Harbour authorities, fish farms and dam owners need to inspect walls, nets and intakes without sending a diver. They want a small tethered underwater inspection vehicle (ROV) that sends back live pictures, lets the pilot judge the size of a crack on screen, and carries a turbidity probe. One person launches it from a dock or small boat, in fresh or sea water.

It is sold through dealers, who must be able to change a damaged thruster without opening any pressure-tight space. The maker is a small builder of underwater instruments. It has no metal press shop, and its few assemblers work at benches with hand tools.

The tether is fixed: 4 mm thick, with one signal pair and no power. So is the probe: 38 mm body, 46 mm head, 219 mm long without its cable gland, 340 g, RS-485, 12 V nominal.

| Need | Target or limit |
|---|---|
| Yearly volume | 1,500 |
| Depth and sealing | 150 m, IP68 |
| Size with probe and tether plug, without cable | 450 x 370 x 220 mm |
| Mass in air with probe | 6.5 kg at most |
| Motion | along and about all three axes |
| Speed ahead, still water | 1.2 m/s |
| Running time, lights on | 1 hour |
| Light | 5,000 lm |
| Range ahead, and height over the bed | 1 to 5 m, probe fitted |
| Trim, fresh and sea water | within 1 N of neutral; upright with drives off |
| Pull on tether, straight astern | 150 N |
| Knock along any thruster's axis | 100 N |
| Supply | 10.8 V nominal, from the dealers' 12.6 V, 10 A charger |

**Design reasoning**

**1. What 150 m asks**

Sea water at 150 m presses with 1,025 x 9.81 x 150 = 1.51 MPa. That sizes every dry space, so I keep the dry spaces few and small. The tether brings no power, so a battery goes inside. The 150 N pull and the 100 N knocks must reach metal without passing through the shells.

**2. Six thrusters for six motions**

Five reversible thrusters leave one motion uncontrolled. Eight add two motors and nothing the brief asks for. I use six.

- The middle pair lies fore and aft, for surge and yaw.
- The front pair stands upright, tops leaning 33° inboard; the rear pair leans 28° outboard. Together they give heave, pitch, roll and sway.

Run in opposition, the front pair gives a side force of 2 sin 33° = 1.09 thrusts and the rear pair 2 sin 28° = 0.94 the other way, while both roll the body the same way. Side force and roll can therefore be set apart. If all four leaned outboard, the two would be nearly proportional.

**3. Motors that run wet**

A dry motor needs a shaft seal against 1.51 MPa, six times over. I flood the motors instead: epoxy-potted stators, ceramic bearings, no seal and no gearbox. At 480 rpm/V a motor gives 0.02 N m/A, so 5 A gives 0.1 N m and 8 A gives 0.16 N m. I estimate 21 N of thrust at rest and 15 N at 1.5 m/s.

Right-handed propellers have two drive pegs and left-handed ones three. Each fits only a rotor of its own hand, so a dealer cannot mix them.

**4. A short, round hull round the battery**

Nine 21700 cells, three in series by three in parallel, hold 9 x 3.6 x 4.8 = 156 Wh at 10.8 V. Stacked in rows of four, three and two, their holders just fit a 96 mm bore.

A box loses: a flat 100 mm square panel 2 mm thick, clamped at its edges, would see 0.308 x 1.51 x 100² / 2² = 1,160 MPa. The round tube, 100 mm outside with a 2 mm wall, sees 1.51 x 50 / 2 = 38 MPa. Buckling governs. Over its 166 mm length the tube should hold about 6.5 MPa; a 1 mm wall would fail near 1.1 MPa.

The covers have 8 mm floors and two O-rings each. A plain floor sees about 68 MPa at its middle, and the 14 mm hole in the middle of the front cover, or the 16 mm one in the rear cover, roughly doubles that. 6061-T6 yields above 240 MPa.

The camera looks through 6 mm flat glass on its own short tube. Over the 44 x 23 mm opening the glass sees about 13 MPa; toughened, it bears about 120. The tube's flat sides see at most 1.51 x 44² / (2 x 4²) = 91 MPa.

**5. Lift from foam**

Hull and cover flanges displace only 0.785 dm² x 1.78 dm = 1.4 litres, against over 5 kg of vehicle. A wider hull could give the missing lift, but the floors of its covers must thicken in step with their diameter, so their weight grows with its cube and the lift only with its square.

So rigid closed-cell polyurethane of 0.22 g/cm³ fills the room under the shells, the spinners and tail cones, and the upper part of pods and floats. Keeping it high in pods and floats helps the vehicle right itself.

Sea water adds 5.27 x 0.025 x 9.81 = 1.3 N of lift. Painted stainless discs, 32 x 3 mm, each take off 0.16 N. Four belly seats have 16 places: three discs for fresh water, eleven for the sea, and plastic spacers in the rest so that one screw length always fits.

**6. Pull and knocks go to brackets**

The tether makes a closed eye round the stem of a rear wing, with a slack bight to its plug, so the plug carries no pull. Inside the nylon wing an aluminium core stands on an anchor plate, which is screwed to the stern bracket.

- 150 N acts 33 mm above the middle of the bracket's flange: 4.9 N m. Two screwdriver slots leave 36 mm of its 3 mm sheet, which sees 4,930 / (36 x 3² / 6) = 91 MPa.
- A 100 N knock acts 43.5 mm from the middle of the sheet that a duct's foot is screwed to: 4.35 N m. At the front bracket's keyhole 28 mm of sheet is left: 4,350 / (28 x 3² / 6) = 104 MPa. The middle and rear tabs, 29.5 and 23.5 mm wide, are twisted instead; the narrower sees 4,350 / (0.31 x 23.5 x 3²) = 66 MPa in shear, where about 110 MPa is allowed.

5052-H32 yields at about 190 MPa.

**7. Probe, lights and sonars**

The probe hangs in two yokes between two float tubes, which are also the vehicle's feet. Two 3,000 lm lamps draw 2 x 9 x 2.4 = 43 W. They dim from 45 °C and go out at 55 °C, as they would on deck. Two parallel lasers 120 mm apart put a scale in the picture. One sonar looks ahead from a belly pod and one looks down from under the chin.

**8. Current and leads**

Six motors at peak want 48 A; the cells give 3 x 15 = 45 A. The controller holds the total under 40 A. Each driver outlet has a 10 A fuse.

Each motor's lead runs along a duct strut to a keyed plug on the outside of a hull cover. Lamps, lasers and sonars enter through compression glands. A magnet on the tether's plug closes a reed switch in the dry stern tube, so pulling the plug stops all drives.

**Making, at 1,500 a year**

- Shells, nose, caps and spinners: injection-moulded PC-ABS, with draft.
- Ducts, propellers, wing and tether clamp: moulded PA6-GF30, for stiffness.
- Hull and camera tubes: sawn from their own extrusions, so ribs and screw ears cost no milling; sealing faces are machined and hard anodised.
- Hull covers: turned, then milled and drilled.
- Brackets, tray and anchor: laser-cut, and bent on a brake where they have flanges, so no press tools.
- Foam: risen in moulds with a closed skin.
- Motor bases, rotor plates, rings and shafts: turned, round bought stators and magnets.
- Bought: stators, magnets, bearings, cells, sonars, lasers, camera, glands, plugs, seals and screws.

**Assembly and service**

1. Build sockets, tray, battery and boards onto the rear cover.
2. Slide the hull tube over, plug in the front cover's leads at its mouth and close it. Add camera and window, and test under vacuum at the card plug's relief valve.
3. Fit the side brackets with the front thrusters, then the stern bracket with the rear ones.
4. Lay in the upper foam; fit the upper shell with its wing, then the middle thrusters.
5. Fit lower foam, nose, lower shell and pods.
6. Trim, hang the probe, plug in the tether and clamp its eye.

A middle or rear thruster comes off with two foot screws and one plug. A front one is changed together with its side bracket, since its plug's nut, 13.9 mm over the corners, cannot pass the bracket's 13 mm keyhole. The lower shell must come off first, and for a front or rear thruster the middle pair and the upper shell too; the hull stays shut.

**Check against the brief**

- Volume: the processes suit 1,500 a year. That is some six vehicles and 36 thrusters a working day: whether a few assemblers manage them has to be timed, and who welds the cells' strips settled.
- Depth, IP68: to be tested under pressure. The sums above leave margin, and the foam crushes at about 3.5 MPa.
- Sea water: corrosion is to be tested, above all on the motors' 430 steel rings and nickel-plated magnets.
- Size: met, about 405 x 329 x 190 mm.
- Mass: met, with an allowance of 5.6 kg. The parts add up to an estimated 5.24 kg, which the trim uses.
- Motion: met by the layout.
- Speed: to be tested. Drag at 1.2 m/s is estimated at 13 to 20 N against 30 N from the middle pair at its 8 A peak; its thrust at the rated 5 A must be worked out, and a long tether's drag is not counted.
- Running time: to be tested. Lamps and about 10 W of electronics leave some 100 W for thrust over the hour.
- Light: to be tested. The LEDs give 6,000 lm; reflectors, glass and warm lamps take some of it.
- Live pictures: to be tested. A modem sends them over the tether's pair; its rate at full length isn't shown.
- Crack size: the scale is there; its accuracy is to be tested.
- Range ahead: met, 0.5 to 6 m. Height over the bed: missed with the probe fitted, since its head lies under the downward sonar. Before release the sonar must move forward into the nose, ahead of the probe's tip, until it reads 1 to 5 m with the probe on. Under the window's frame less than 12 mm is free, and the sonar is 23 mm high with its stud, so how far it stands out, and how its bracket and lead pass the nose, has to be worked out. The model still has it under the chin.
- Trim: to be tested. I estimate 0.3 N of spare lift in fresh water, of which the foam gives up 0.25 N at 150 m. Buoyancy acts only 2 mm above the weight, so righting is slow. Small air pockets need one roll at launch.
- Tether pull: bracket met by calculation, 91 MPa at the flange; the clamp's grip on the wet tether is to be tested.
- Knock: brackets met by calculation. To be tested are the moulded ducts. Missed by the four slender M3 posts between the rear cover and the stern bracket: a knock on a rear duct twists them with about 8 N m, and the worst one's aluminium stud sees 85 x 15 / 1.34 = 950 MPa. Before release much stouter posts or a rigid spacer must replace them.
- Supply: met. Three cells in series charge at 3 x 4.2 = 12.6 V, and 10 A is within the socket's 12 A. The 12 V probe must still be tested at the battery's 9 V end.
- Thruster change with the hull shut: met, though a front thruster takes its bracket with it.

design.py (build123d, millimetres) builds the pieces and their assembly, and ends with product, the parts list, where each made piece names the folder of its shop programs. Its other words: bodies: what moves as one, the first standing still; joins: how the copies of a body hold; joints: a tree, each at 0 in the pose drawn; cables: drawn only; order: each copy with the way it comes from, and how far; show: about six seconds of the product at work; comes_out: pulls right out; yearly: how many are made in a year; spec: the ratings, loads, sizes and flows of such a product; drives: what moves each axis; balances: it walks, flies, swims or balances. Part 1 of 5:

FILE: design.py
"""Six-thruster inspection ROV for 150 m, with a turbidity probe slung under its belly.

Vehicle frame: x to port, y aft from the tip of the nose, z up from the axis of the hull.
"""

import functools
import math
from typing import NamedTuple

from build123d import *


SIDES = (1, -1)  # port, starboard
FOOTED = (Align.CENTER, Align.CENTER, Align.MIN)
HUNG = (Align.CENTER, Align.CENTER, Align.MAX)
CLEAR = {2: 2.4, 2.5: 2.9, 3: 3.4, 4: 4.5, 5: 5.5}  # clearance holes, ISO 273 medium
PITCH = {2: 0.4, 2.5: 0.45, 3: 0.5, 4: 0.7, 5: 0.8}  # metric coarse threads
FINE = 1  # pitch of the glands, plugs, sockets and lamp bezels
PILOT = {1.6: 1.3, 2.2: 1.75, 2.9: 2.3}  # holes for thread-forming screws
DRILL_POINT = 118
EDGE = 0.3  # chamfer of turned edges
LEAD_IN = 0.5

# ---- Skin: y, top, bottom, half width of the back, half width over the cheeks, widest line, height of the dorsal band
SEAM_Z = 6  # upper and lower shell part along the widest line
SKIN = [
    (1, 9, -9, 22, 23, 1, 0),
    (4, 16, -17, 36, 38, 2, 0),
    (8, 21, -22, 45, 49, 4, 0),
    (14, 26, -27, 53, 63, 5, 0),
    (22, 31, -32, 60, 77, SEAM_Z, 0),
    (34, 37, -38, 66, 95, SEAM_Z, 0),
    (50, 43, -44, 72, 113, SEAM_Z, 0),
    (70, 50, -50, 78, 126, SEAM_Z, 0.8),
    (90, 55, -55, 83, 131, SEAM_Z, 1.4),
    (110, 58, -58, 89, 130, SEAM_Z, 1.5),
    (135, 60, -59, 94, 121, SEAM_Z, 1.5),
    (165, 60, -59, 97, 107, SEAM_Z, 1.5),
    (200, 60, -59, 98, 99, SEAM_Z, 1.5),
    (235, 58, -57, 96, 96, SEAM_Z, 1.2),
    (265, 54, -54, 91, 91, SEAM_Z, 0.6),
    (290, 48, -48, 84, 84, SEAM_Z, 0),
    (315, 41, -40, 74, 74, SEAM_Z, 0),
    (337, 32, -29, 58, 58, SEAM_Z, 0),
    (352, 24, -18, 40, 40, SEAM_Z, 0),
    (362, 20, -10, 23, 23, SEAM_Z, 0),
    (368, 19, -7, 14, 14, SEAM_Z, 0),
]
STERN_Y = SKIN[-1][0]
FULLNESS, CHEEK_FULLNESS = 2.25, 0.6  # exponent of the sections (2 is an ellipse), and what a cheek adds to it
CREASE = {1: 0.82, -1: 0.85}  # where the cheeks leave the back and the belly, in half widths of the back
BAND, BAND_RAMP = 0.47, 0.03  # the raised band along the back, likewise
WALL = 2.2
SEAM_GAP = 0.3
NOSE_SEAM = [(0, 37), (32, 41), (62, 53), (98, 68), (140, 86)]  # in plan: x, y
BACK_SEAMS = [(250, -72, 72), (200, 48, 78), (200, -78, -48)]  # y, x from, x to: across the back, and over each shoulder from the band down to the duct
BACK_SEAM_W, BACK_SEAM_DEPTH = 0.8, 0.5  # these seams are grooves
SHELL_DRAFT = 1

# ---- Nose: sections are y, width, height, z of the middle and corner radius, or y, x, z and two half axes
RECESS = [(-1, 90, 34, -2, 13), (6.2, 64, 26, -0.8, 5), (6.4, 58.5, 23.6, -0.4, 3), (11, 47, 21, 0, 2.5)]  # a dish, a narrow land, and a bevel down to the window
WINDOW_W, WINDOW_H, WINDOW_R = 45, 20, 2.5
LAMP_X, LAMP_Z, LAMP_Y = 95, 8, 55
LASER_X, LASER_Z, LASER_Y = 60, 4, 26
LAMP_WELL = [(8, 94, 5, 20, 17.5), (42, 95, 6, 18, 16), (LAMP_Y - 0.3, LAMP_X, LAMP_Z, 12.6, 12.5)]
LASER_WELL = [(0, 59.5, LASER_Z, 13, 12.2), (19, LASER_X, LASER_Z, 11.8, 11.2), (LASER_Y - 0.3, LASER_X, LASER_Z, 6.1, 6)]
VENTS, VENT_PITCH, VENT_Z, VENT_W, VENT_H = 7, 7, -24, 2.8, 6.5
NOSE_TAB_W, NOSE_TAB_T, NOSE_TAB_PAST = 13, 2.5, 6.5  # tabs that the two front shell screws pass

# ---- Thrusters: x, y, z of the port duct, and how far its top leans outboard
FRONT_AT, FRONT_CANT = (124, 129, 16), -33
MIDDLE_AT, MIDDLE_FOOT = (109, 226, 47), 55  # the foot points inboard, so far below the level
REAR_AT, REAR_CANT = (86, 311, -11), 28
# A thruster's own frame: z toward the spinner, x toward the foot
DUCT_HALF, DUCT_PARTING = 20, -16
DUCT_R, DUCT_LIP_R, THROAT_R, MOUTH_R = 36, 35.3, 32.8, 33.4  # the ring tapers both ways from its parting
RIM_SCREW_ANGLES, RIM_SCREW_R, RIM_SCREW_Z = (130, -130), 35.4, 17  # small screws at the rim of each duct, from its foot
STRUTS, STRUT_T, STRUT_END = 3, 2.4, -11
HUB_R, HUB_WALL, HUB_FACE, HUB_FLOOR = 15, 1.8, -12, -15
CABLE_SLOT, CABLE_STRUT_W, CABLE_Z = 3.8, 6.8, -17.8  # the inboard strut is a channel for the motor's lead
FOOT_X, FOOT_W, FOOT_END, FOOT_SCREWS, FOOT_HOLE = 42, 11, 6.5, (-11, 3), 7.7
CONE_TIP, CONE_SEAT, CONE_WELL, FIN_R, FIN_T = -45, -28, 4.8, 23, 2.4
SPINNER_BASE, SPINNER_TIP, SPINNER_WELL, CAP_WALL = 20.5, 49, 5.2, 1.6
PROP_R, PROP_PITCH, PROP_Z, BLADES = 32, 68, 5, 3
BLADE = [(9, 8, 2.8), (15, 8.5, 2.6), (21, 12, 2.2), (27, 12.5, 1.8), (33, 7, 1.2)]  # radius, half width, thickness
BLADE_LAND = 0.9  # the edges are blunt, for the mould to fill
PROP_HUB_R, PROP_SKIRT, PROP_TOP = 15.2, -5.5, 22
# Flooded outer-rotor motor
BASE_D, BASE_TOP, BASE_PILOT_D, BASE_PILOT = 29.6, -7, 14, 1
REAM_STOCK = 0.1
BASE_SCREW_R, LEAD_R, LEAD_HOLE = 10.5, 10.3, 5
POST_D, POST_TOP, POST_BORE = 10.95, 14, 7.5
BEARING_BORE, BEARING_D, BEARING_W, BEARING_FIT, SHAFT_PLAY = 4, 9, 4, 0.005, 0.01  # 684: light in its seat, and the shaft slides through
BALL_R, BALL_D = 3.25, 1.6
STATOR_D, STATOR_BORE, STATOR_TOP, STATOR_TEETH, WINDING_FROM = 22, 11, 12.5, 9, BASE_TOP + 0.6
MAGNET_BORE, MAGNET_FROM, MAGNET_TO, POLES = 22.6, -4.5, 10.5, 12
RING_D, RING_BORE, RING_STEP_BORE, RING_FROM = 27, 25, 24.4, -6
PLATE_FROM, PLATE_STEP, PLATE_TOP, PLATE_BOSS_D, PLATE_BOSS_TOP, PLATE_COLLAR_D = 15, 18, 19, 8, 33, 5.4
PLATE_HOLE_R, PLATE_HOLE_D, RIGHT_PEGS, LEFT_PEGS = 8.5, 3, 2, 3  # a propeller goes home only on a rotor of its own hand
SHAFT_FROM, SHAFT_TO, HUB_BORE, HUB_PRESS, GLUE_PLAY = -15, 22, 3, 0.02, 0.05
CLIP_GROOVE, CLIP_T, CLIP_D = 3.2, 0.6, 7  # DIN 6799
SHIM_D, SHIM_T, END_FLOAT = 5.5, 0.3, 0.08  # the shim keeps the clip off the outer ring

# ---- Pressure hull
HULL_FROM, HULL_TO, HULL_D, EXTRUDED_BORE, HULL_BORE, SEAL_BORE, SEAL_DEPTH = 94, 260, 100, 94, 96, 96.5, 13
EAR_R, EAR_ANGLES, EAR_D = 54.5, (12.5, -48), 8
LEDGE_X, LEDGE_FROM, DECK_Z = 60, 8, 15.5
FLANGE_T, COVER_T, SPIGOT_END, SPIGOT_D, SPIGOT_BORE = 6, 8, 18, SEAL_BORE - 0.1, 90
GROOVES, GROOVE_W, GROOVE_D = (7.8, 12.3), 2.7, SPIGOT_D - 3  # for O-rings 92 x 2, squeezed 22%
FACE_GROOVE_W, FACE_GROOVE_DEPTH, FACE_CORD = 2, 1.15, 1.5
FRONT_Y, REAR_Y = HULL_FROM - FLANGE_T, HULL_TO + FLANGE_T
BLIND_THREAD, BLIND_DRILL, DRY_THREAD, DRY_DRILL, HULL_THREAD, HULL_DRILL = 5.8, 6.6, 4.4, 5.2, 7, 9
GLAND_M, GLAND_HEAD, GLAND_OUTER, GLAND_INNER, GLAND_Z, LASER_GLAND = 8, 12, 22.5, 8, 29, (7.5, 22.5)
FRONT_GLANDS = [(s * x, z) for x, z in (LASER_GLAND, (GLAND_OUTER, -GLAND_Z), (GLAND_INNER, -GLAND_Z)) for s in SIDES]  # lasers, lamps, sonars
TOOL_GLAND, DEPTH_PORT, CARD_PORT, CARD_WAY_D = (0, -14), (0, 30), (0, -32), 8
# Each thruster plugs into a socket on a cover: x, z, and how far the plug's elbow points below outboard
UPPER_PORT = (22, 30.5)
FRONT_MOTOR_PORT, MIDDLE_MOTOR_PORT, REAR_MOTOR_PORT = (*UPPER_PORT, 28), (36, -4, -20), (*UPPER_PORT, 0)
MOTOR_M, MOTOR_FLANGE_D, MOTOR_FLANGE, MOTOR_NOSE, MOTOR_NUT_FLATS, ELBOW_Z, ELBOW_REACH = 10, 13, 3, 10, 12, 15, 10
# The flat on a socket's stud lies toward its key and the plug's elbow; a D-hole clocks it, and a nut inside the hull draws its O-ring down
MOTOR_STUD, MOTOR_STUD_PITCH, MOTOR_STUD_FLAT, MOTOR_STUD_NUT = 11, 0.75, 7.2, (10, 2)  # the nut: across its flats, and its height
MOTOR_HOLE_D, MOTOR_HOLE_FLAT, MOTOR_HOLE_CORNER = 8.3, 7.6, 2
# The memory card comes out through the belly, from a housing on the rear cover; its plug turns by hand and carries the relief valve
CARD_BLOCK, CARD_CORNER, CARD_BOSS, CARD_SEAT_Z, CARD_POCKET, CARD_SCREW_X = (35, 25, 23.5), 1, 3, -47, 24.5, 13.5
CARD_M, CARD_THREAD, CARD_STUD, CARD_HEAD_D, CARD_HEAD, CARD_WELL_D = 18, 14.5, 13, 24, 11, 35
CARD_SEAL_BORE, CARD_SEAL_DEPTH, CARD_LEAD_IN, CARD_LEAD_ANGLE = 19, 7.5, 1.5, 20  # the mouth opens to 20.1; the thread draws both rings in
CARD_GROOVES, CARD_SEAL_D, CARD_SEAL_W, CARD_LAND = (1.7, 4.5), 16.7, 2, 0.8  # two O-rings 16 x 1.5, squeezed 23%, each between plain lands
CARD_BUSH = (6, 11)  # bore and length: it lines the way through cover and housing, and keeps the reader's lead off their edges
CARD_LAND_D, CARD_RELIEF, CARD_HOLLOW_D, CARD_HOLLOW = CARD_SEAL_BORE - 0.1, 1.5, 14.2, 17
CARD_Y = REAR_Y + CARD_BLOCK[1] / 2
STERN_POSTS = [(s * x, z) for x, z in ((36, 13), (24, -16)) for s in SIDES]
POST_LENGTH, POST_STUD = 30, 5
STERN_TUBE_D, STERN_TUBE_BORE, STERN_M, STERN_STUD = 16, 11, 16, 8
STERN_COLLAR_D, STERN_COLLAR, STERN_FLATS, STERN_FLATS_FROM, SEAL_LAND = 24, 7, 21, 2, 3.5
SOCKET_M, SOCKET_STUD, SOCKET_FLANGE, SOCKET_OUT, PLUG_FROM, PLUG_TO, PLUG_NUT_D = 12, 7, 3, 15, 7, 40, 15  # M12 x 1 circular connector
REED, REED_Z, MAGNET_D, MAGNET_LENGTH = (2.6, 2.6, 10), 3.3, 20, 4  # the switch behind the tether's socket, and the ring round the mouth of its plug's coupling nut

# ---- Camera: a tube with the window on its end
FRAME_Y, FRAME_LIP, GLASS_T, GLASS_W, GLASS_H, GLASS_R = 13, 2, 6, 52, 31, 10
CAMERA_Y = FRAME_Y + FRAME_LIP + GLASS_T
CAMERA_WALL, CAMERA_EAR, CAMERA_EAR_D = 4, (27.5, 14.5), 8.4
FRAME_WALL, FRAME_PLAY, FRAME_WELL_D, FRAME_WELL = 2, 0.2, 6, 5
CAMERA_POST_X, CAMERA_WAY_D, CAMERA_BOARD_T = 14, 14, 2

# ---- Lamps, in their own frame: z forward from the plate that carries them
LAMP_PLATE_T, LAMP_PLATE_SCREWS, LAMP_PLATE_X = 3, [(41, 12), (41, -8)], 36
LAMP_PLATE_Y = FRONT_Y - LAMP_PLATE_T
CUP_FOOT_D, CUP_FOOT, CUP_M, CUP_THREAD, CUP_TOP, CUP_LIP_D, CUP_BORE, CUP_FLOOR = 24, 18.5, 28, 24.85, 26, 22.5, 20.5, 16
CUP_SCREW_R, LAMP_LEAD_ANGLE = 7.5, 30
CUP_LEAD_Z, CUP_LEAD_D, CUP_LEAD_DEPTH, CUP_JACKET, CUP_WIRE_D, CUP_WIRE_X = 9, 5, 20.5, 13, 3, -7  # the lead's jacket ends deep in the resin
LAMP_GLASS_D, LAMP_GLASS_T, LED_BOARD_T = 26.5, 3, 1.6
BEZEL_D, BEZEL_FROM, BEZEL_THREAD, BEZEL_RELIEF, BEZEL_APERTURE = 31, 19, 24.5, 26.5, 23
BEZEL_FACE_D = 28.8
BEZEL_TOP = LAMP_PLATE_Y - LAMP_Y
LASER_D, LASER_LEAD_Y = 14, 66

# ---- Brackets and shell screws
BRACKET_T = 3
DECK_X, DECK_FROM, DECK_TO, DECK_SCREW_X, DECK_SCREWS = 50.5, 110, 262, 56.5, (118, 140, 216, 238)
DECK_TOP = DECK_Z + BRACKET_T
# x, y, top of the lower boss, foot of the upper boss
SHELL_SCREWS = [(44, 58, DECK_Z, DECK_Z + NOSE_TAB_T), (68, 186, DECK_Z, DECK_TOP), (68, 254, DECK_Z, DECK_TOP), (22, 344, 8, 8)]
WELL_D, WELL_FLOOR, BOSS_D, BOSS_WALL, DOWEL_D, DOWEL_IN, DOWEL_PLAY = 6.4, 3, 8, 1.7, 5.2, 1.5, 0.3
STERN_PLATE_Y = REAR_Y + POST_LENGTH
ANCHOR_Z, ANCHOR_T, ANCHOR_SCREW = 24, 5, (17, 320)
TOOL_SOCKET_Y, TOOL_SOCKET_Z, TOOL_FORK, TOOL_BACK, TOOL_LEAD_Z = 316, -28, 13, 18, TOOL_GLAND[1]
STERN_FLANGE_X, DRIVER_SLOT = 34, (9, 25, 7)  # slots for the driver of the rear ducts' lower screws: x from, x to, width
BUSH_D, KEYHOLE_D, KEYHOLE_AT = 6, 13, (-8, 12)

# ---- Rear wing
PLINTH_Y, PLINTH_Z, STEM_W, STEM_CHORD, STEM_LEAN = 323, 43, 19, 30, 42
WING_Y, WING_Z, WING_T = 18, 17.7, 9.8  # from the top of the plinth
WING = [(0, 1), (20, 0.94), (38, 0.74), (49, 0.45), (53.5, 0.2)]  # x, share of the root's section
WING_CHORD = 30
WING_POCKET, WING_POCKET_Z = [(9.9, 11), (20, 10.5), (38, 7.5), (51, 2.2)], 18.3  # the hollow underside: x and half width
CORE_T, CORE_CHORD, CORE_Y, CORE_KEY_D = 10, 18, PLINTH_Y, 6  # the aluminium core of the stem

# ---- The tether's eye round the stem: its front (y, z), its radius, and how far it dips aft
EYE_FRONT, EYE_R, EYE_DIP = (318.3, 55.4), 13, 22
# A clamp of two like halves shuts the eye behind the stem; cross ribs in its grooves bite into both legs
GRIP_AT, GRIP_HEADING = (-22, 386, 32), 30  # so far to starboard of astern
GRIP_LENGTH, GRIP_W, GRIP_T, GRIP_WALL, GRIP_LEG_Y = 16, 22, 2.6, 2, 2.5
GRIP_RIBS, GRIP_RIB_PITCH, GRIP_RIB_W, GRIP_BITE = 3, 5, 1.2, 0.35
GRIP_SCREW_Y, GRIP_BOSS_D, GRIP_BOSS = 7.9, 6, 7.5

# ---- Belly pods and sonars
POD_X, POD_Z, POD_D, POD_WALL, POD_FROM, POD_TO, POD_NOSE = 73, -48, 50, 1, 92, 238, 34
POD_SPIGOT, POD_SCREW_IN, POD_ACCESS_D, POD_PLAY = 15, 8, 9, 0.6
POD_SCREWS = (POD_FROM + POD_SCREW_IN, POD_TO - POD_SCREW_IN)
POD_VENT_D, POD_VENT_OUT = 4, 5.5  # in the crown of each plain cap, beyond its shoulder, and in the shell over it; the sonar's cap vents by its lead's hole
SONAR_D, SONAR_LENGTH, SONAR_LEAD_Y, SONAR_LEAD_D, SONAR_FACE = 22, 13, 81.5, 6, 31.2
CHIN_Y, CHIN_SEAT, CHIN_BOTTOM, CHIN_M = 53, -39, -55, 10
CHIN_T, CHIN_W, CHIN_SCREW = 2.5, 21, (7, -45)  # the sonar's bracket on the front cover
INSERT_HOLE, INSERT_LENGTH, INSERT_BOSS_D, INSERT_DRAFT = 5.6, 8, 11.5, 0.6  # M4 heat-set inserts, 6.3 over the knurl
TRIM_X, TRIM_YS, TRIM_D, TRIM_T = 34, (120, 203), 32, 3  # four seats for trim weights under the belly
TRIM_PLACES, TRIM_STACKS, TRIM_SPACER = 4, (2, 1, 0, 0), (4.3, 8)  # each screw clamps four places: weights (fore and aft, port and starboard), and spacers for the rest
DRAINS = [(x, 285) for x in (-29, -23, 23, 29)]
AIR_VENTS, AIR_VENT_D = (116, 234), 3  # in the crown of the back, over the highest points of the hollows fore and aft
DRAIN_W, DRAIN_LENGTH = 3, 14

# ---- Turbidity probe between its floats: an accessory, whose head lies under the downward sonar; that sonar gives the height when the probe is off
PROBE_Z, PROBE_FROM, PROBE_NECK, PROBE_TO, PROBE_HEAD_D, PROBE_D, PROBE_SCREW_Y = -83, 43, 110, 262, 46, 38, 101
FLOAT_X, FLOAT_Z, FLOAT_D, FLOAT_WALL, FLOAT_FROM, FLOAT_TO = 64, -90, 34, 1, 111, 272
FLOAT_CAP, FLOAT_DOME, FLOAT_SPIGOT, FLUTES = 26, 13, 8, 18
SPACER_D, SPACER_BORE, SPACER_LENGTH = 6, 4.4, 31.3  # inside a float, round each of its screws
FLOAT_VENTS, FLOAT_VENT_D = (FLOAT_FROM + 11, FLOAT_TO - 11), 3  # through crown and keel, past each end of the core
YOKES, YOKE_T, YOKE_TOP, YOKE_SCREW_X, YOKE_LEG_X = (166, 236), 8, -60, 34, 40
CLAMP_X, CLAMP_T, CLAMP_EAR, CLAMP_GAP = 25.5, 3.5, 5, 1
AXIS_Z = FLOAT_D / 2 - FLOAT_Z  # the vehicle stands on the floats

# ---- Buoyancy between hull and shells: rigid closed-cell polyurethane, moulded with a closed skin; it crushes at about 35 bar
FOAM_DENSITY = 0.22  # g/cm3
FOAM_PLAY, FOAM_GLUE, FOAM_DRAFT, FOAM_FROM, FOAM_TO, FOAM_NOTCH_X = 0.3, 0.2, 1.5, 97, 294, 19
FOAM_FORE = [(FOAM_NOTCH_X, FOAM_FROM + 23), (FOAM_NOTCH_X + 6, FOAM_FROM)]  # a notch where the room over the hull is too thin
BOW_FOAM_FROM, BOW_FOAM_STEP, BOW_FOAM_TO, BOW_FOAM_TOP, BOW_FOAM_HOLE = 27, 57, 81.5, 18.4, 12
AIR_GROOVE_W, AIR_GROOVE_DEPTH = 4, 2.5  # along which air rises from every hollow to a vent
FLOAT_CORE_LUG, FLOAT_LUG_W = 13, 24  # air passes beside the lugs
POD_CORE_FLOOR, FLOAT_CORE_FLOOR = -14.5, 7  # the cores fill pods and floats only above these heights over their axes, which keeps the lift high
CAP_FOAM_HOLE, CONE_FOAM, SPINNER_FOAM = 8.6, [(12, -20.2), (10.8, -30), (7.5, -37.2)], [(13, 22.3), (11.4, 33.5), (7.4, 42.6)]  # radius and z in a thruster's frame
BOSSES = [(x, y) for x, y, *_ in SHELL_SCREWS]


class Block(NamedTuple):
    """Foam above (side 1) or below (-1) its flat face at z = level. Of the port half: the plan, hollows (x, y, width, length, z of the floor), upright holes (x, y, size) and air grooves in its top (from, to)."""
    side: int
    level: float
    plan: list
    hollows: list
    holes: tuple = ()
    play: float = FOAM_GLUE
    grooves: tuple = ()


UPPER_FOAM = Block(1, DECK_TOP + 0.1, [*FOAM_FORE, (76, FOAM_FROM), (76, 156), (90, 168), (88, 196), (73, 210), (73, 244), (62, 247), (62, 261), (76, 263), (74, 272), (56, 286), (50, 296), (36, 299), (36, 312)],
                   [(0, 249, 44, 38, 62), (0, 271, 30, 12, 36.8), (22, 276, 16, 22, 38), (38, 281, 20, 8, 33.8), (43, 291, 11, 26, 32.8), (0, 305, 110, 20, 25.6)], [(*BOSSES[1], 9)], FOAM_PLAY,
                   [((0, 313), (0, 266)), ((64, 252), (20, 252)), ((78, 156), (17, 119))])
UPPER_PAD, UPPER_PAD_Z = [(42, 274), (74, 264), (78, 267), (74, 272), (56, 286), (51, FOAM_TO), (42, FOAM_TO)], 6.8  # on the upper block, down to the middle thrusters' leads
LOWER_FOAM = Block(-1, 5.5, [*FOAM_FORE, (48, FOAM_FROM), (54, 93), (94, 93), (94, 108), (84, 110), (84, 155), (92, 156), (95, 163), (95, 215), (88, 240), (84, 268), (48, 284), (44, FOAM_TO)],
                   [(0, 250, 40, 42, -62), (0, 263.5, 87, 12, -62), (0, 281, 56, 32, -62), (52, 264, 16, 12, 4), (75, 124, 24, 62, -2.3), (86, 132, 12, 46, -8), (62, 271, 70, 40, -2.2), (86, 250, 24, 18, -2.4), (POD_X, POD_TO + 1, 6.4, 14, -62), (35.5, 276, 16, 22, -11.4), (44, 281, 10, 8, -5)],
                   [*[(*at, 11.5) for at in BOSSES[1:3]], *[(POD_X, y, INSERT_BOSS_D + 0.6) for y in POD_SCREWS], *[(YOKE_SCREW_X, y, INSERT_BOSS_D + 0.8) for y in YOKES + TRIM_YS]], FOAM_PLAY)
FOAM_PAD, FOAM_PAD_Z = [(62, 156), (89, 156), (91, 162), (91, 194), (83, 208), (72, 208), (72, 222), (62, 222), (62, 193), (75, 193), (75, 179), (62, 179)], DECK_Z - 0.8  # on the lower block, up to the brackets
UPPER_BOW_FOAM = Block(1, 18.8, [(34, 22), (50, 32), (65, 50), (76, 60), (77, 68), (96, 69), (98, 84), (78, 84), (76, 96), (48, 96), (47.5, 87)],
                       [(0, 77, 34, 30, 29.4), (22, 77, 17, 30, 38), (22, 87, 10, 8, 62), (37, 71.5, 26, 17, 29.4), (92, 77, 24, 26, 20.5), (44, 59, 10, 12, 55)], grooves=[((0, 21), (0, 88))])
TAIL_FOAM = Block(-1, 14, [(39, 300), (39, 320), (47, 326), (48, 336), (39, 346), (22, 356)], [(0, 330, 16.6, 60, -2.3), (0, 311, 27, 33, -55), (36, 300, 8, 7, 9.5), (24, 300, 8, 7, -19.5)], [(*BOSSES[3], 11.5)])
TAIL_PAD, TAIL_PAD_Z = [(22, 305), (38, 305), (38, 321), (45, 327), (43, 336), (10, 336), (10, 330), (22, 326)], 20.5  # on the tail block, up to the stern bracket's flange
STERN_FOAM, STERN_FOAM_Y = [(7.5, -20), (19.8, -20), (19.8, -12), (22.5, -9), (22.5, 0), (27.3, 7), (27.3, 16.5), (14, 18.2)], (REAR_Y + 0.3, STERN_PLATE_Y - 0.3)  # round the stern tube, seen from astern; it leaves room for a spanner on the motor plugs

# ---- Inside the hull
CELL_D, CELL_LENGTH, CELL_PITCH, CELL_Y, CELL_TOP_ROW = 21.3, 70, 22.8, 151, 6  # 21700 cells, up to 21.45 over the wrapper
CELLS = [((k - (n - 1) / 2) * CELL_PITCH, CELL_TOP_ROW - (4 - n) * CELL_PITCH * math.sin(math.radians(60))) for n in (4, 3, 2) for k in range(n)]
CELL_GROUPS = ((0, 1, 4), (5, 7, 8), (2, 3, 6))  # three in parallel, three such groups in series
HOLDER_T, HOLDER_RING, HOLDER_PLAY, HOLDER_IN, LUG_W, LUG_T, LUG_LENGTH, LUG_HOLE = 8, 24.4, 0.3, 0.3, 4.4, 9.2, 16, 12.5
HOLDER_FOOT_D, HOLDER_FOOT_R, HOLDER_FEET, HOLDER_PAD_X = 3, 46.3, (8, -71), 30  # feet that bear in the hull's bore, by their angles; pads under the tray
STRIP_T, STRIP_W = 0.5, 9
CELL_BUTTON, CELL_RING, CELL_RING_T = 0.7, (11.5, 20.5), 0.3  # the plus button's height; a ring of fish paper round it covers the shoulder of the can, which is minus
INSULATOR_T, INSULATOR_R, INSULATOR_PLAY, SOLDER_WINDOW = 0.5, 10.3, 0.5, 8  # a sheet over the strips at each end of the pack, with a window for each lead
TRAY_Z, TRAY_T, TRAY_HALF, TRAY_FORE_HALF, TRAY_TO, TRAY_LEG_X = 19, 2.5, 39, 33, 243, 12
TRAY_FROM, TRAY_WINDOW, TRAY_SCREW_XS, TRAY_SCREW_Z = 108, (13, 25, 188, 203.5), (18, 31), 8
HOLDER_SCREWS = [(0, CELL_Y + s * (CELL_LENGTH / 2 - HOLDER_IN - HOLDER_T + LUG_HOLE)) for s in SIDES]
PAD_T, DRIVER_T, DRIVER_W, DRIVER_LENGTH, DRIVER_HOLES = 1, 1, 24, 32, [(7.5, 3.5), (-7.5, -3.5)]
PAD_RING_D = 4  # the screws clamp through spacer rings, which let a thermal pad be squeezed by 20%; it is drawn squeezed
DRIVER_CHIP, SINK_W, SINK_H = (5, 7, 1), 7, 4  # VQFN-40
FRONT_DRIVER_X, REAR_DRIVER = 27, (19, 226)
BOARD_T, BOARD_R = 1.6, 2
MAIN_Y, MAIN_W, MAIN_LENGTH, MAIN_POST, MAIN_HOLES = 143, 66, 54, 8, [(s * x, y) for x, y in ((29, -14), (7, 15.5)) for s in SIDES]
POWER_Y, POWER_W, POWER_LENGTH, POWER_POST, POWER_HOLES = 216, 77, 44, 20, [(s * 35, y) for y in (-17, 17) for s in SIDES]
MAIN_Z, POWER_Z = TRAY_Z + TRAY_T + MAIN_POST, TRAY_Z - POWER_POST - BOARD_T
GUARD_Z = POWER_Z - POWER_POST - BOARD_T
VIDEO_HOLES = [(16, 15), (-16, -15)]
VIDEO_Y, VIDEO_W, VIDEO_LENGTH, MODEM_Y, MODEM_W, MODEM_LENGTH = MAIN_Y - 8, 38, 36, MAIN_Y + 2, 20, 18
LINK_WAY_Y = 213
POWER_PLUG, SIGNAL_PLUG, PACK_PLUG = (17, 9, 3.2), (8.3, 6.5, 4.3), (15.5, 8.2)  # width, depth, height
LAMP_PLUG, LINK_PLUG = (11, 7.5, 3.2), (23, 7.5, 3.2)  # likewise
PHASE_PLUG, SENSOR_PLUG, LINE_PLUG, LASER_PLUG = (21, 9, 3.2), (9.5, 6.5, 4.3), (10.8, 6.5, 4.3), (6, 6.5, 2.9)  # likewise; on a board, each pin-out has a pole count or series of its own
MAIN_FRONT_PLUGS, MAIN_REAR_PLUGS = (-26.5, -15, -4.5, 5.5, 15, 26.5), (-20.5, 21.5)
PACK_PLUG_AT, TOOL_PLUG_X, LEAK_PLUG_X = (0, -14), 10, -14
VIDEO_HEADER, VIDEO_HEADER_Y = (14, 4), MAIN_Y - 16
DESICCANT, DESICCANT_X, CARD_READER = (22, 30, 7), 12, (13, 4, CARD_POCKET)
LEAK_PROBE, LEAK_Y, LEAK_Z = (6, 5, 3), REAR_Y - SPIGOT_END, 0.4 - HULL_BORE / 2  # on the rim of the rear cover, at the floor of the bore: 0.5 cm3 of water wets it, 14 would reach a cell
COMPASS, COMPASS_Z = (12, 7, 2), 5.5  # on the back of the camera, far from the battery
OUTLETS, OUTLET_Y = (12, 20, 28), 198
PACK_PITCH, PACK_HOLE, WIRE_PITCH, WIRE_HOLE, FUSE_AT, FUSE_PITCH = 7.2, 4.5, 4.8, 1.6, (-10, -3.5), 9.3  # XT60 pins, the charger's 0.75 mm2 wires, ATO blade fuse
DRIVER_CORES, LINK_CORES = (2, 2.2, 1.1), (3, 1.7, 0.85)  # a core for each pole of a plug, and a hole for each core: cores a rail, their pitch, their holes
LINK_PAIR, CHARGE_PAIR = (-1, LINK_WAY_Y - POWER_Y), (-7.5, 19.4)
WIRE_PAIRS = [(s * (x + 1.4), OUTLET_Y - POWER_Y - 1.6) for x in OUTLETS for s in SIDES]
# Leads: three twisted cores of 0.5 mm2; jacketed, up to 4 x 0.2 and up to 4 x 0.08 mm2; 6 mm2; the link's bundle of 6 x 0.2 and 6 x 0.1 mm2
MOTOR_CABLE, LAMP_CABLE, THIN_CABLE, PACK_CABLE, LINK_CABLE, WIRE, TETHER_D = 3.5, 3, 2.4, 4, 5.5, 1.5, 4
PHASE_CORE, DRIVER_CABLE, CHARGE_CORE, PACK_BRAID, FLAT_CABLE = 1.4, 2.8, 2.3, 1.5, 1  # the thickness of leads whose cores lie side by side; a driver's lie in two rows


def polar(r, angle):
    return r * math.cos(math.radians(angle)), r * math.sin(math.radians(angle))


def tan(angle):
    return math.tan(math.radians(angle))


def both(spots):
    """Port spots, each followed by its twin to starboard."""
    return [(s * x, *rest) for x, *rest in spots for s in SIDES]


def across(y):
    """The upright plane at y, seen from ahead: its x and y are the vehicle's x and z."""
    return Plane.XZ.offset(-y)


def facing(at, way, x_dir=None):
    """A place whose z points the given way."""
    return Plane(at, x_dir=x_dir or ((0, 1, 0) if abs(Vector(way).normalized().X) > 0.9 else (1, 0, 0)), z_dir=way).location


def turned(profile):
    """A solid of revolution about z from (radius, z) corners."""
    with BuildPart() as part:
        with BuildSketch(Plane.XZ):
            Polygon(*profile, align=None)
        revolve(axis=Axis.Z)
    return part.part


def drafted(d, start, end, draft=SHELL_DRAFT):
    """A pin or boss along z, d across at start and widening toward end."""
    return turned([(0, start), (d / 2, start), (d / 2 + abs(end - start) * tan(draft), end), (0, end)])


def blind_thread(m, thread, drill, point=DRILL_POINT):
    """A tapped blind hole along +z from z = 0, with its drill's point."""
    r = (m - PITCH[m]) / 2
    return turned([(0, -1), (m / 2, -1), (m / 2, thread), (r, thread), (r, drill), (0, drill + r * tan(90 - point / 2))])


def thruster_plane(at, cant):
    """The frame of a port thruster that stands on end: spinner down, foot inboard."""
    c, s = polar(1, cant)
    return Plane(at, x_dir=(-c, 0, s), z_dir=(-s, 0, -c))


def twin(plane):
    """The same frame on the starboard side."""
    flip = lambda v: (-v.X, v.Y, v.Z)
    return Plane(flip(plane.origin), x_dir=flip(plane.x_dir), z_dir=flip(plane.z_dir))


FRONT_THRUSTER, REAR_THRUSTER = thruster_plane(FRONT_AT, FRONT_CANT), thruster_plane(REAR_AT, REAR_CANT)
MIDDLE_THRUSTER = Plane(MIDDLE_AT, x_dir=(-polar(1, MIDDLE_FOOT)[0], 0, -polar(1, MIDDLE_FOOT)[1]), z_dir=(0, -1, 0))
THRUSTERS = [p for port in (FRONT_THRUSTER, MIDDLE_THRUSTER, REAR_THRUSTER) for p in (port, twin(port))]
THRUSTER_NAMES = [f"{station} {side} propeller" for station in ("front", "middle", "rear") for side in ("port", "starboard")]
EARS = both([polar(EAR_R, angle) for angle in EAR_ANGLES])
CAMERA_EARS = both([CAMERA_EAR, (CAMERA_EAR[0], -CAMERA_EAR[1])])


# ======================================================================== the skin
def stride(a, b):
    return math.hypot(b[0] - a[0], max(abs(v - u) for u, v in zip(a[1:5], b[1:5])))


@functools.cache
def fair_rows():
    """Close rows on curves that pass through those of SKIN and never overshoot them."""
    steps = [stride(a, b) for a, b in zip(SKIN, SKIN[1:])]
    rates = [[(v - u) / h for u, v in zip(a, b)] for a, b, h in zip(SKIN, SKIN[1:], steps)]
    slopes = [rates[0], *([2 * p * q / (p + q) if p * q > 0 else 0 for p, q in zip(a, b)] for a, b in zip(rates, rates[1:])), rates[-1]]
    blend = lambda t, h, a, b, p, q: (1 + 2 * t) * (1 - t) ** 2 * a + t * (1 - t) ** 2 * h * p + t * t * (3 - 2 * t) * b + t * t * (t - 1) * h * q
    return [[blend(i / 20, h, *v) for v in zip(SKIN[k], SKIN[k + 1], slopes[k], slopes[k + 1])] for k, h in enumerate(steps) for i in range(20)] + [SKIN[-1]]


def read(curve, at):
    k = next((k for k in range(1, len(curve) - 1) if curve[k][0] >= at), len(curve) - 1)
    (a, u), (b, v) = curve[k - 1], curve[k]
    return u + (v - u) * (at - a) / (b - a)


@functools.cache
def skin_lines(inset):
    """Each column of SKIN as a curve over y, moved inward square to itself."""
    rows, lines = fair_rows(), []
    for column, way in enumerate((1, -1, 1, 1, 0, 0), start=1):
        near = [(rows[max(k - 8, 0)], rows[min(k + 8, len(rows) - 1)]) for k in range(len(rows))]
        slopes = [math.atan2(b[column] - a[column], b[0] - a[0]) for a, b in near]
        lines.append([(r[0] + way * inset * math.sin(t), r[column] - way * inset * math.cos(t)) for r, t in zip(rows, slopes)])
    return lines


def rise(u, n=FULLNESS):
    return (1 - abs(u) ** n) ** (1 / n)


def skin_z(x, y, side, inset=0):
    """Height of the back (side 1) or the belly (side -1) between the creases."""
    top, bottom, back, _, middle, band = (read(line, y) for line in skin_lines(inset))
    return middle + ((top - band if side > 0 else bottom) - middle) * rise(x / back)


def half_section(y, side, inset):
    """The edges above or below the widest line: cheek, back or belly, cheek."""
    top, bottom, back, wide, middle, band = (read(line, y) for line in skin_lines(inset))
    high, crease = (top - band if side > 0 else bottom) - middle, CREASE[side]
    arc = lambda a, b, steps, lift=0: [(back * u, middle + high * rise(u) + lift) for u in (a + (b - a) * k / steps for k in range(steps + 1))]
    share, n = crease * back / wide, FULLNESS + CHEEK_FULLNESS * (wide / back - 1)
    turns = [math.acos(share ** (n / 2)) * k / 6 for k in range(7)]
    runs = [[(wide * math.cos(t) ** (2 / n), middle + high * rise(crease) / rise(share, n) * math.sin(t) ** (2 / n)) for t in turns]]
    crown = arc(crease, -crease, 10)
    if side > 0 and not inset:
        flank, crown = arc(crease, BAND + BAND_RAMP, 4), arc(BAND, -BAND, 6, band)
        runs += [flank, [flank[-1], crown[0]]]
    runs = [*runs, crown, *([(-x, z) for x, z in run[::-1]] for run in runs[::-1])]
    return [Edge.make_spline([Vector(x, y, z) for x, z in run], parameters=list(range(len(run)))) for run in runs]


@functools.cache
def skin(start, end, inset=0):
    """The body from y = start to end as one solid, lofted through sections at even strides; with inset, the room inside it."""
    rows, run = fair_rows(), [0]
    for a, b in zip(rows, rows[1:]):
        run.append(run[-1] + stride(a, b))
    ys = [r[0] for r in rows]
    first, last = (read(list(zip(ys, run)), y) for y in (start, end))
    count = round((last - first) / min(14, (last - first) / 16))
    stations = [read(list(zip(run, ys)), first + (last - first) * k / count) for k in range(count + 1)]
    return Solid.make_loft([Wire(half_section(y, 1, inset) + half_section(y, -1, inset)) for y in stations])


def ahead_of_seam(shift):
    """All that lies ahead of the nose's seam, moved aft by shift."""
    line = [(-x, y + shift) for x, y in NOSE_SEAM[:0:-1]] + [(x, y + shift) for x, y in NOSE_SEAM]
    with BuildPart() as part:
        with BuildSketch():
            with BuildLine():
                Spline(*line)
                Polyline(line[-1], (200, line[-1][1]), (200, -60), (-200, -60), (-200, line[0][1]), line[0])
            make_face()
        extrude(amount=120, both=True)
    return part.part


def paired(solid):
    """A port solid and its mirror image."""
    return [solid, solid.mirror(Plane.YZ)]


def duct_notch(y, levels, grow=0):
    """The bay of a canted duct, open outboard; levels are z, inboard edge, and the half axes along x and y."""
    with BuildPart() as part:
        for z, edge, a, b in levels:
            with BuildSketch(Plane.XY.offset(z)):
                with BuildLine():
                    EllipticalCenterArc((edge + a, y), a + grow, b + grow, start_angle=90, arc_size=180)
                    Polyline((edge + a, y - b - grow), (160, y - b - grow), (160, y + b + grow), (edge + a, y + b + grow))
                make_face()
        loft(ruled=True)
    return part.part


def between(low, high):
    return Solid.make_box(400, 500, high - low, Plane((-200, -50, low)))


def front_scoop(grow=0):
    """The inlet above a front duct; its wall ends over the duct's foot."""
    notch = duct_notch(FRONT_AT[1], [(0, 84, 34, DUCT_R + 0.8), (66, 66.5, 34, DUCT_R + 2.4)], grow)
    return notch & between(15, 70) if grow else notch


def rear_scoop(grow=0):
    """The outlet under a rear duct"""
    notch = duct_notch(REAR_AT[1], [(10, 44.5, 32.5, DUCT_R + 0.8), (-56, 35, 32.5, DUCT_R + 2.4)], grow)
    return notch & between(-60, -2) if grow else notch


def front_bay(grow=0):
    return duct_notch(FRONT_AT[1], [(10, 98, 18, DUCT_R + 0.8), (-50, 96, 18, DUCT_R + 2)], grow)


def rear_bay(grow=0):
    """The inlet above a rear duct; its wall leaves a slot for the duct's foot and bracket."""
    notch = duct_notch(REAR_AT[1], [(0, 53.5, 36, DUCT_R + 0.8), (60, 51.5, 36, DUCT_R + 2)], grow)
    return notch - window(52, REAR_AT[1] - 4, 24, 25, 60, -1) if grow else notch


def shoulder_dish(grow=0):
    """The hollow in the shoulder that a middle duct lies in, running out fore and aft."""
    r, end = DUCT_R + 0.6 + grow, DUCT_HALF + 2
    return MIDDLE_THRUSTER.location * turned([(0, -end - 40), (r - 13, -end - 40), (r, -end), (r, end), (r - 13, end + 32), (0, end + 32)])


def pod_trough(grow=0):
    """The trough in the belly that a pod lies in."""
    r = POD_D / 2 + POD_PLAY
    with BuildPart() as part:
        for y, radius in ((POD_FROM - 28 - grow, r - 9), (POD_FROM - 21, r - 4.4), (POD_FROM - 14, r - 1.8), (POD_FROM, r), (POD_TO, r), (POD_TO + 14, r - 1.8), (POD_TO + 26, r - 8), (POD_TO + 35 + grow, r - 18)):
            x, z = polar(radius + grow, 4)
            foot = (x + (z + 25) * tan(4), -25)
            with BuildSketch(across(y).shift_origin((POD_X, y, POD_Z))):
                with BuildLine():
                    ThreePointArc((x, z), (0, radius + grow), (-x, z))
                    Polyline((-x, z), (-foot[0], foot[1]), foot, (x, z))
                make_face()
        loft(ruled=True)
    return part.part


def oval_cone(y, sections):
    """An upright body on the centre line through ellipses: z, shift aft, width, length."""
    with BuildPart() as part:
        for z, shift, width, length in sections:
            with BuildSketch(Plane((0, y + shift, z))):
                Ellipse(width / 2, length / 2)
        loft(ruled=True)
    return part.part


def plinth(inset=0):
    """The flared foot of the wing's stem."""
    return oval_cone(PLINTH_Y, [(PLINTH_Z - inset, 0, STEM_W + 1 - 2 * inset, STEM_CHORD + 1 - 2 * inset), (23 - inset, 0, STEM_W + 10 - 2 * inset, STEM_CHORD + 7 - 2 * inset)])


def back_seam(y, start, end):
    """A groove across the back at y, from x = start to end."""
    crown = [edge.moved(Pos(0, -BACK_SEAM_W / 2, -BACK_SEAM_DEPTH)) for edge in half_section(y, 1, 0)]
    ends = sorted((v for edge in crown for v in (edge @ 0, edge @ 1)), key=lambda v: v.X)
    with BuildPart() as part:
        with BuildSketch(across(y - BACK_SEAM_W / 2)):
            with Locations((start, 0)):
                Rectangle(end - start, 70, align=Align.MIN)
        extrude(amount=-BACK_SEAM_W)
        extrude(Face(Wire([*crown, Edge.make_line(ends[0], ends[-1])])), BACK_SEAM_W, dir=(0, 1, 0), mode=Mode.SUBTRACT)
        add(between(-1, 2 * SEAM_Z), mode=Mode.SUBTRACT)
    return part.part


def window(x, y, width, length, start, end, corner=1):
    """An upright opening that is width x length at z = start and widens toward end."""
    with BuildPart() as part:
        for z, more in ((start, 0), (end, 2 * abs(end - start) * tan(SHELL_DRAFT))):
            with BuildSketch(Plane((x, y, z))):
                RectangleRounded(width + more, length + more, corner + more / 2)
        loft(ruled=True)
    return part.part


SHELL_FROM = NOSE_SEAM[0][1] - 7
POD_SEAT = POD_Z + POD_D / 2
POD_VENTS = [(POD_X, POD_FROM - POD_VENT_OUT), *both([(POD_X, POD_TO + POD_VENT_OUT)])]
TRIM_SEATS = both([(TRIM_X, y) for y in TRIM_YS])
INSERTS = both([(POD_X, y, POD_SEAT) for y in POD_SCREWS] + [(YOKE_SCREW_X, y, YOKE_TOP) for y in YOKES]) + [(x, y, YOKE_TOP) for x, y in TRIM_SEATS]

@functools.cache
def shell_features(side):
    """What shapes the upper (1) or lower (-1) shell besides its skin.

    pads: stand out of the skin; hollows: their insides; walls: left standing in the room; bosses: stand in the room;
    cuts: scoops, wells and windows, formed from outside; pilots: holes formed from inside.
    """
    screws, core = both(SHELL_SCREWS), skin(SHELL_FROM, STERN_Y, WALL / 2)
    if side > 0:
        return dict(
            pads=[plinth()],
            hollows=[plinth(WALL)],
            walls=[*paired(front_scoop(WALL)), *paired(rear_bay(WALL)), *paired(shoulder_dish(WALL))],
            bosses=[(Pos(x, y) * drafted(BOSS_D, z, 70, 0.6)) & core for x, y, _, z in screws],
            cuts=[*paired(front_scoop()), *paired(rear_bay()), *paired(shoulder_dish()), *[back_seam(*seam) for seam in BACK_SEAMS],
                  *paired(window(86, MIDDLE_AT[1] + 7, 14.6, 29, 9, 40)),  # for the foot of a middle duct
                  *[Pos(0, y) * drafted(AIR_VENT_D, skin_z(0, y, 1, WALL) - 1, 65) for y in AIR_VENTS],
                  window(0, CORE_Y, CORE_T + 0.5, CORE_CHORD + 0.5, PLINTH_Z - 5, PLINTH_Z + 5, 0.3)],
            pilots=[Pos(x, y) * turned([(0, z - 1), (DOWEL_D / 2 + DOWEL_PLAY, z - 1), (DOWEL_D / 2 + DOWEL_PLAY / 2, z + DOWEL_IN + 0.3), (PILOT[2.9] / 2, z + DOWEL_IN + 0.3),
                                        (PILOT[2.9] / 2 - (end - z) * tan(0.55), end), (0, end)]) for x, y, _, z in screws for end in [skin_z(x, y, 1, WALL) - 1]])
    well = lambda top, foot: turned([(0, foot + DOWEL_IN + 1), (1.6, foot + DOWEL_IN + 1), (1.7, top - WELL_FLOOR), (WELL_D / 2, top - WELL_FLOOR), (WELL_D / 2 + (top + 65) * tan(0.7), -65), (0, -65)])
    post = lambda top, foot: turned([(0, foot + DOWEL_IN), (DOWEL_D / 2 - 0.1, foot + DOWEL_IN), (DOWEL_D / 2, top), (WELL_D / 2 + BOSS_WALL, top), (WELL_D / 2 + BOSS_WALL + (top + 65) * tan(0.7), -65), (0, -65)])
    return dict(
        pads=[Pos(x, y) * drafted(INSERT_BOSS_D, z, skin_z(x, y, -1, WALL / 2) + 1, 3) for x, y, z in INSERTS if z == YOKE_TOP],
        hollows=[],
        walls=[*paired(rear_scoop(WALL)), *paired(pod_trough(WALL)),
               *[Pos(x, y) * drafted(INSERT_BOSS_D - 0.6, z + INSERT_LENGTH + 3.3, z - 3) for x, y, z in INSERTS]],
        bosses=[(Pos(x, y) * post(top, foot)) & core for x, y, top, foot in screws],
        cuts=[*paired(rear_scoop()), *paired(front_bay()), *[trough - [Pos(x, y) * drafted(INSERT_BOSS_D - 1.5, z, z + 3, 10) for x, y, z in INSERTS if z == POD_SEAT] for trough in paired(pod_trough())],
              *[Pos(x, y) * well(top, foot) for x, y, top, foot in screws],
              *[Pos(x, y) * drafted(INSERT_HOLE, z - 1, z + INSERT_LENGTH + 1.5, -INSERT_DRAFT) for x, y, z in INSERTS],
              Pos(0, CHIN_Y) * drafted(SONAR_D + 1, CHIN_SEAT + 4, -62), Pos(0, TOOL_SOCKET_Y) * drafted(20, -30, -50, 2),
              window(-POD_X, SONAR_LEAD_Y - 14, THIN_CABLE + 1, 33, -12, -34, 1.5),  # open to the front edge, for the forward sonar's lead
              *[Pos(x, y) * drafted(POD_VENT_D, POD_SEAT + WALL + 2, POD_SEAT - 2) for x, y in POD_VENTS],
              Pos(0, CARD_Y) * drafted(CARD_WELL_D, -42, -56, 2), *[window(x, y, DRAIN_W, DRAIN_LENGTH, -40, -56, 1.4) for x, y in DRAINS]],
        pilots=[])


def shell_half(side):
    """The room on one side of the parting."""
    return between(SEAM_Z + SEAM_GAP / 2, 110) if side > 0 else between(-110, SEAM_Z - SEAM_GAP / 2)


@functools.cache
def shell_outside(side):
    """A shell, still solid."""
    with BuildPart() as part:
        add(skin(SHELL_FROM, STERN_Y))
        add(shell_half(side), mode=Mode.INTERSECT)
        add(ahead_of_seam(SEAM_GAP / 2), mode=Mode.SUBTRACT)
        add(shell_features(side)["pads"])
    return part.part


@functools.cache
def shell_room(side):
    """The room inside a shell."""
    features = shell_features(side)
    with BuildPart() as part:
        add(skin(SHELL_FROM, STERN_Y + 1, WALL))
        add(between(SEAM_Z - 1, 110) if side > 0 else between(-110, SEAM_Z + 1), mode=Mode.INTERSECT)
        for hollow in features["hollows"]:
            add(hollow)
        for wall in features["walls"]:
            add(wall, mode=Mode.SUBTRACT)
    return part.part


def shell(side):
    features = shell_features(side)
    with BuildPart() as part:
        add(shell_outside(side))
        add(shell_room(side), mode=Mode.SUBTRACT)
        add(features["bosses"])
        for cut in features["cuts"] + features["pilots"]:
            add(cut, mode=Mode.SUBTRACT)
    return part.part


def make_upper_shell():
    return shell(1)


def make_lower_shell():
    return shell(-1)


def eye_well(sections, grow=0):
    """The flared well before a lamp or laser; without grow it runs on through its floor."""
    y, x, z, a, b = sections[-1]
    with BuildPart() as part:
        for y, x, z, a, b in sections if grow else [*sections, (y + 1, x, z, a - 0.4, b - 0.4)]:
            with BuildSketch(across(y)):
                with Locations((x, z)):
                    Ellipse(a + grow, b + grow)
        loft(ruled=True)
    return part.part


def recess(sections):
    with BuildPart() as part:
        for y, width, height, z, corner in sections:
            with BuildSketch(across(y)):
                with Locations((0, z)):
                    RectangleRounded(width, height, corner)
        loft(ruled=True)
    return part.part


@functools.cache
def nose_features():
    """What shapes the nose besides its skin, in the words of shell_features."""
    (y0, w0, h0, z0, r0), *_, (y1, w1, h1, z1, r1) = RECESS
    x, y = SHELL_SCREWS[0][:2]
    tab = recess([(at, NOSE_TAB_W + wider, NOSE_TAB_T + thicker, DECK_Z + NOSE_TAB_T / 2, 0.5) for at, wider, thicker in ((y + NOSE_TAB_PAST, 0, -0.3), (y - 6, 0.4, 0), (5, 2, 1.2))])
    vent = lambda k: Pos((k - (VENTS - 1) / 2) * VENT_PITCH) * recess([(2, VENT_W + 0.5, VENT_H + 0.5, VENT_Z, 1.3), (26, VENT_W - 0.3, VENT_H - 0.3, VENT_Z, 1.1)])
    return dict(
        walls=[recess([(y0, w0 + 9, h0 + 5, z0, r0 + WALL), (FRAME_Y - 0.3, w1 + 3.5, h1 + 3.5, z1, r1 + WALL)]), *paired(eye_well(LAMP_WELL, WALL)), *paired(eye_well(LASER_WELL, WALL + 0.2))],
        bosses=paired((Pos(x) * tab) & skin(3, 96, WALL / 2)),
        cuts=[recess([*RECESS, (FRAME_Y + 1, WINDOW_W, WINDOW_H - 0.5, 0, WINDOW_R - 0.5)]), *paired(eye_well(LAMP_WELL)), *paired(eye_well(LASER_WELL)), *map(vent, range(VENTS))])


@functools.cache
def nose_outside():
    with BuildPart() as part:
        add(skin(SKIN[0][0], 96))
        add(ahead_of_seam(-SEAM_GAP / 2), mode=Mode.INTERSECT)
    return part.part


@functools.cache
def nose_room():
    with BuildPart() as part:
        add(skin(5, 96, WALL))
        for wall in nose_features()["walls"]:
            add(wall, mode=Mode.SUBTRACT)
    return part.part


def make_nose_fairing():
    with BuildPart() as part:
        add(nose_outside())
        add(nose_room(), mode=Mode.SUBTRACT)
        add(nose_features()["bosses"])
        for cut in nose_features()["cuts"]:
            add(cut, mode=Mode.SUBTRACT)
        with Locations(*[(x, y, DECK_Z - 1) for x, y, *_ in both(SHELL_SCREWS[:1])]):
            Cylinder(DOWEL_D / 2 + DOWEL_PLAY, NOSE_TAB_T + 2, align=FOOTED, mode=Mode.SUBTRACT)
    return part.part


# ======================================================================== wing
CORE_FOOT, CORE_HEAD, CORE_HEAD_T = ANCHOR_Z + ANCHOR_T - PLINTH_Z, 21, 3.6
CORE_THREAD, CORE_DRILL = 11, 13
CORE_KEY = (8 * tan(STEM_LEAN), 9)  # the moulding runs through this hole


def wing_core_outline():
    """The core in side view: y, z."""
    half, under, over = CORE_CHORD / 2, WING_Z - CORE_HEAD_T / 2, WING_Z + CORE_HEAD_T / 2
    with BuildSketch() as sketch:
        Polygon((-half, CORE_FOOT), (half, CORE_FOOT), (half, 0), (half + under * tan(STEM_LEAN) - 2, under), (WING_Y + CORE_HEAD / 2, under), (WING_Y + CORE_HEAD / 2, over), (WING_Y - CORE_HEAD / 2, over),
                (-half, 0), align=None)
        fillet([v for v in sketch.vertices() if v.Y > 0], 1)
    return sketch.sketch


def wing_core_blank():
    with BuildPart() as part:
        extrude(Plane.YZ * wing_core_outline(), CORE_T / 2, both=True)
        with Locations(Plane.YZ * Pos(CORE_KEY)):
            Cylinder(CORE_KEY_D / 2, CORE_T, mode=Mode.SUBTRACT)
    return part.part


def make_wing_core():
    with BuildPart() as part:
        add(wing_core_blank())
        with Locations((0, 0, CORE_FOOT)):
            add(blind_thread(5, CORE_THREAD, CORE_DRILL), mode=Mode.SUBTRACT)
    return part.part


def wing_outside():
    """Wing and stem, still solid."""
    with BuildPart() as half:
        for x, share in WING:
            with BuildSketch(Plane.YZ.offset(x)):
                with Locations((WING_Y, WING_Z)):
                    Ellipse(WING_CHORD / 2 * share, WING_T / 2 * (0.25 + 0.75 * share))
        loft()
    with BuildPart() as part:
        add(paired(half.part))
        add(oval_cone(0, [(0, 0, STEM_W, STEM_CHORD), (WING_Z + 0.8, (WING_Z + 0.8) * tan(STEM_LEAN), STEM_W - 2, STEM_CHORD - 7)]))
    return part.part


def wing_pockets():
    with BuildPart() as part:
        with BuildSketch(Plane((0, WING_Y, WING_POCKET_Z))) as sketch:
            Polygon(*[(x, -half) for x, half in WING_POCKET], *WING_POCKET[::-1], align=None)
            fillet([v for v in sketch.vertices() if v.X in (WING_POCKET[0][0], WING_POCKET[-1][0])], 1.2)
        extrude(amount=-40, taper=-SHELL_DRAFT)
    return paired(part.part)


def make_wing():
    with BuildPart() as part:
        add(wing_outside())
        add(wing_pockets(), mode=Mode.SUBTRACT)
        add(wing_core_blank(), mode=Mode.SUBTRACT)
    return part.part


def grip_grooves():
    """The room for both legs of the tether, along x, with its ribs and flared mouths."""
    r, half = TETHER_D / 2, GRIP_LENGTH / 2
    ribs = [(k - (GRIP_RIBS - 1) / 2) * GRIP_RIB_PITCH for k in range(GRIP_RIBS)]
    teeth = [corner for at in ribs for corner in ((r, at - GRIP_RIB_W / 2), (r - GRIP_BITE, at - GRIP_RIB_W / 4), (r - GRIP_BITE, at + GRIP_RIB_W / 4), (r, at + GRIP_RIB_W / 2))]
    groove = turned([(0, -half), (r + 0.2, -half), (r, 1 - half), *teeth, (r, half - 1), (r + 0.2, half), (0, half)])
    return [facing((0, s * GRIP_LEG_Y, 0), (1, 0, 0)) * groove for s in SIDES]


def make_tether_clamp():
    """One half, on its mating face: a screw passes one ear, and the other half's screw grips in the boss of the other."""
    hump = TETHER_D / 2 + GRIP_WALL
    with BuildPart() as part:
        with BuildSketch():
            RectangleRounded(GRIP_LENGTH, GRIP_W, 4)
        extrude(amount=GRIP_T, taper=SHELL_DRAFT)
        with BuildSketch():
            RectangleRounded(GRIP_LENGTH - 1, 2 * (GRIP_LEG_Y + TETHER_D / 2 + 1), 1.5)
        extrude(amount=hump, taper=8)
        with Locations((0, GRIP_SCREW_Y)):
            add(drafted(GRIP_BOSS_D - 0.2, GRIP_BOSS, 0))
            add(drafted(PILOT[2.9], GRIP_BOSS + 1, -1, 0.5), mode=Mode.SUBTRACT)
        with Locations((0, -GRIP_SCREW_Y)):
            Cylinder(3.2 / 2, hump, align=FOOTED, mode=Mode.SUBTRACT)
        add(grip_grooves(), mode=Mode.SUBTRACT)
    return part.part


# ======================================================================== thruster
def slab(sections):
    """A body along z through rectangles: z, x from, x to, width."""
    with BuildPart() as part:
        for z, x0, x1, width in sections:
            with BuildSketch(Plane(((x0 + x1) / 2, 0, z))):
                Rectangle(x1 - x0, width)
        loft(ruled=True)
    return part.part


def foot_core():
    """What the side core leaves in a duct's foot: a pocket and the holes of its two screws."""
    with BuildPart() as part:
        with Locations(Plane.YZ.offset(FOOT_X + 1)):
            with Locations(*[(0, z) for z in FOOT_SCREWS]):
                Cylinder(PILOT[2.9] / 2, FOOT_HOLE + 1, align=HUNG)
        with BuildSketch(Plane.YZ.offset(FOOT_X + 1)):
            with Locations((0, sum(FOOT_SCREWS) / 2)):
                RectangleRounded(FOOT_W - 3.8, FOOT_SCREWS[1] - FOOT_SCREWS[0] - 6, 1)
        extrude(amount=DUCT_R - FOOT_X - 1, taper=1.5)
    return part.part


BASE_SCREWS = [polar(BASE_SCREW_R, 60 + 120 * k) for k in range(3)]
RIM_SCREWS = [facing((*polar(RIM_SCREW_R, angle), RIM_SCREW_Z), (*polar(1, angle), 0), (0, 0, 1)) for angle in RIM_SCREW_ANGLES]
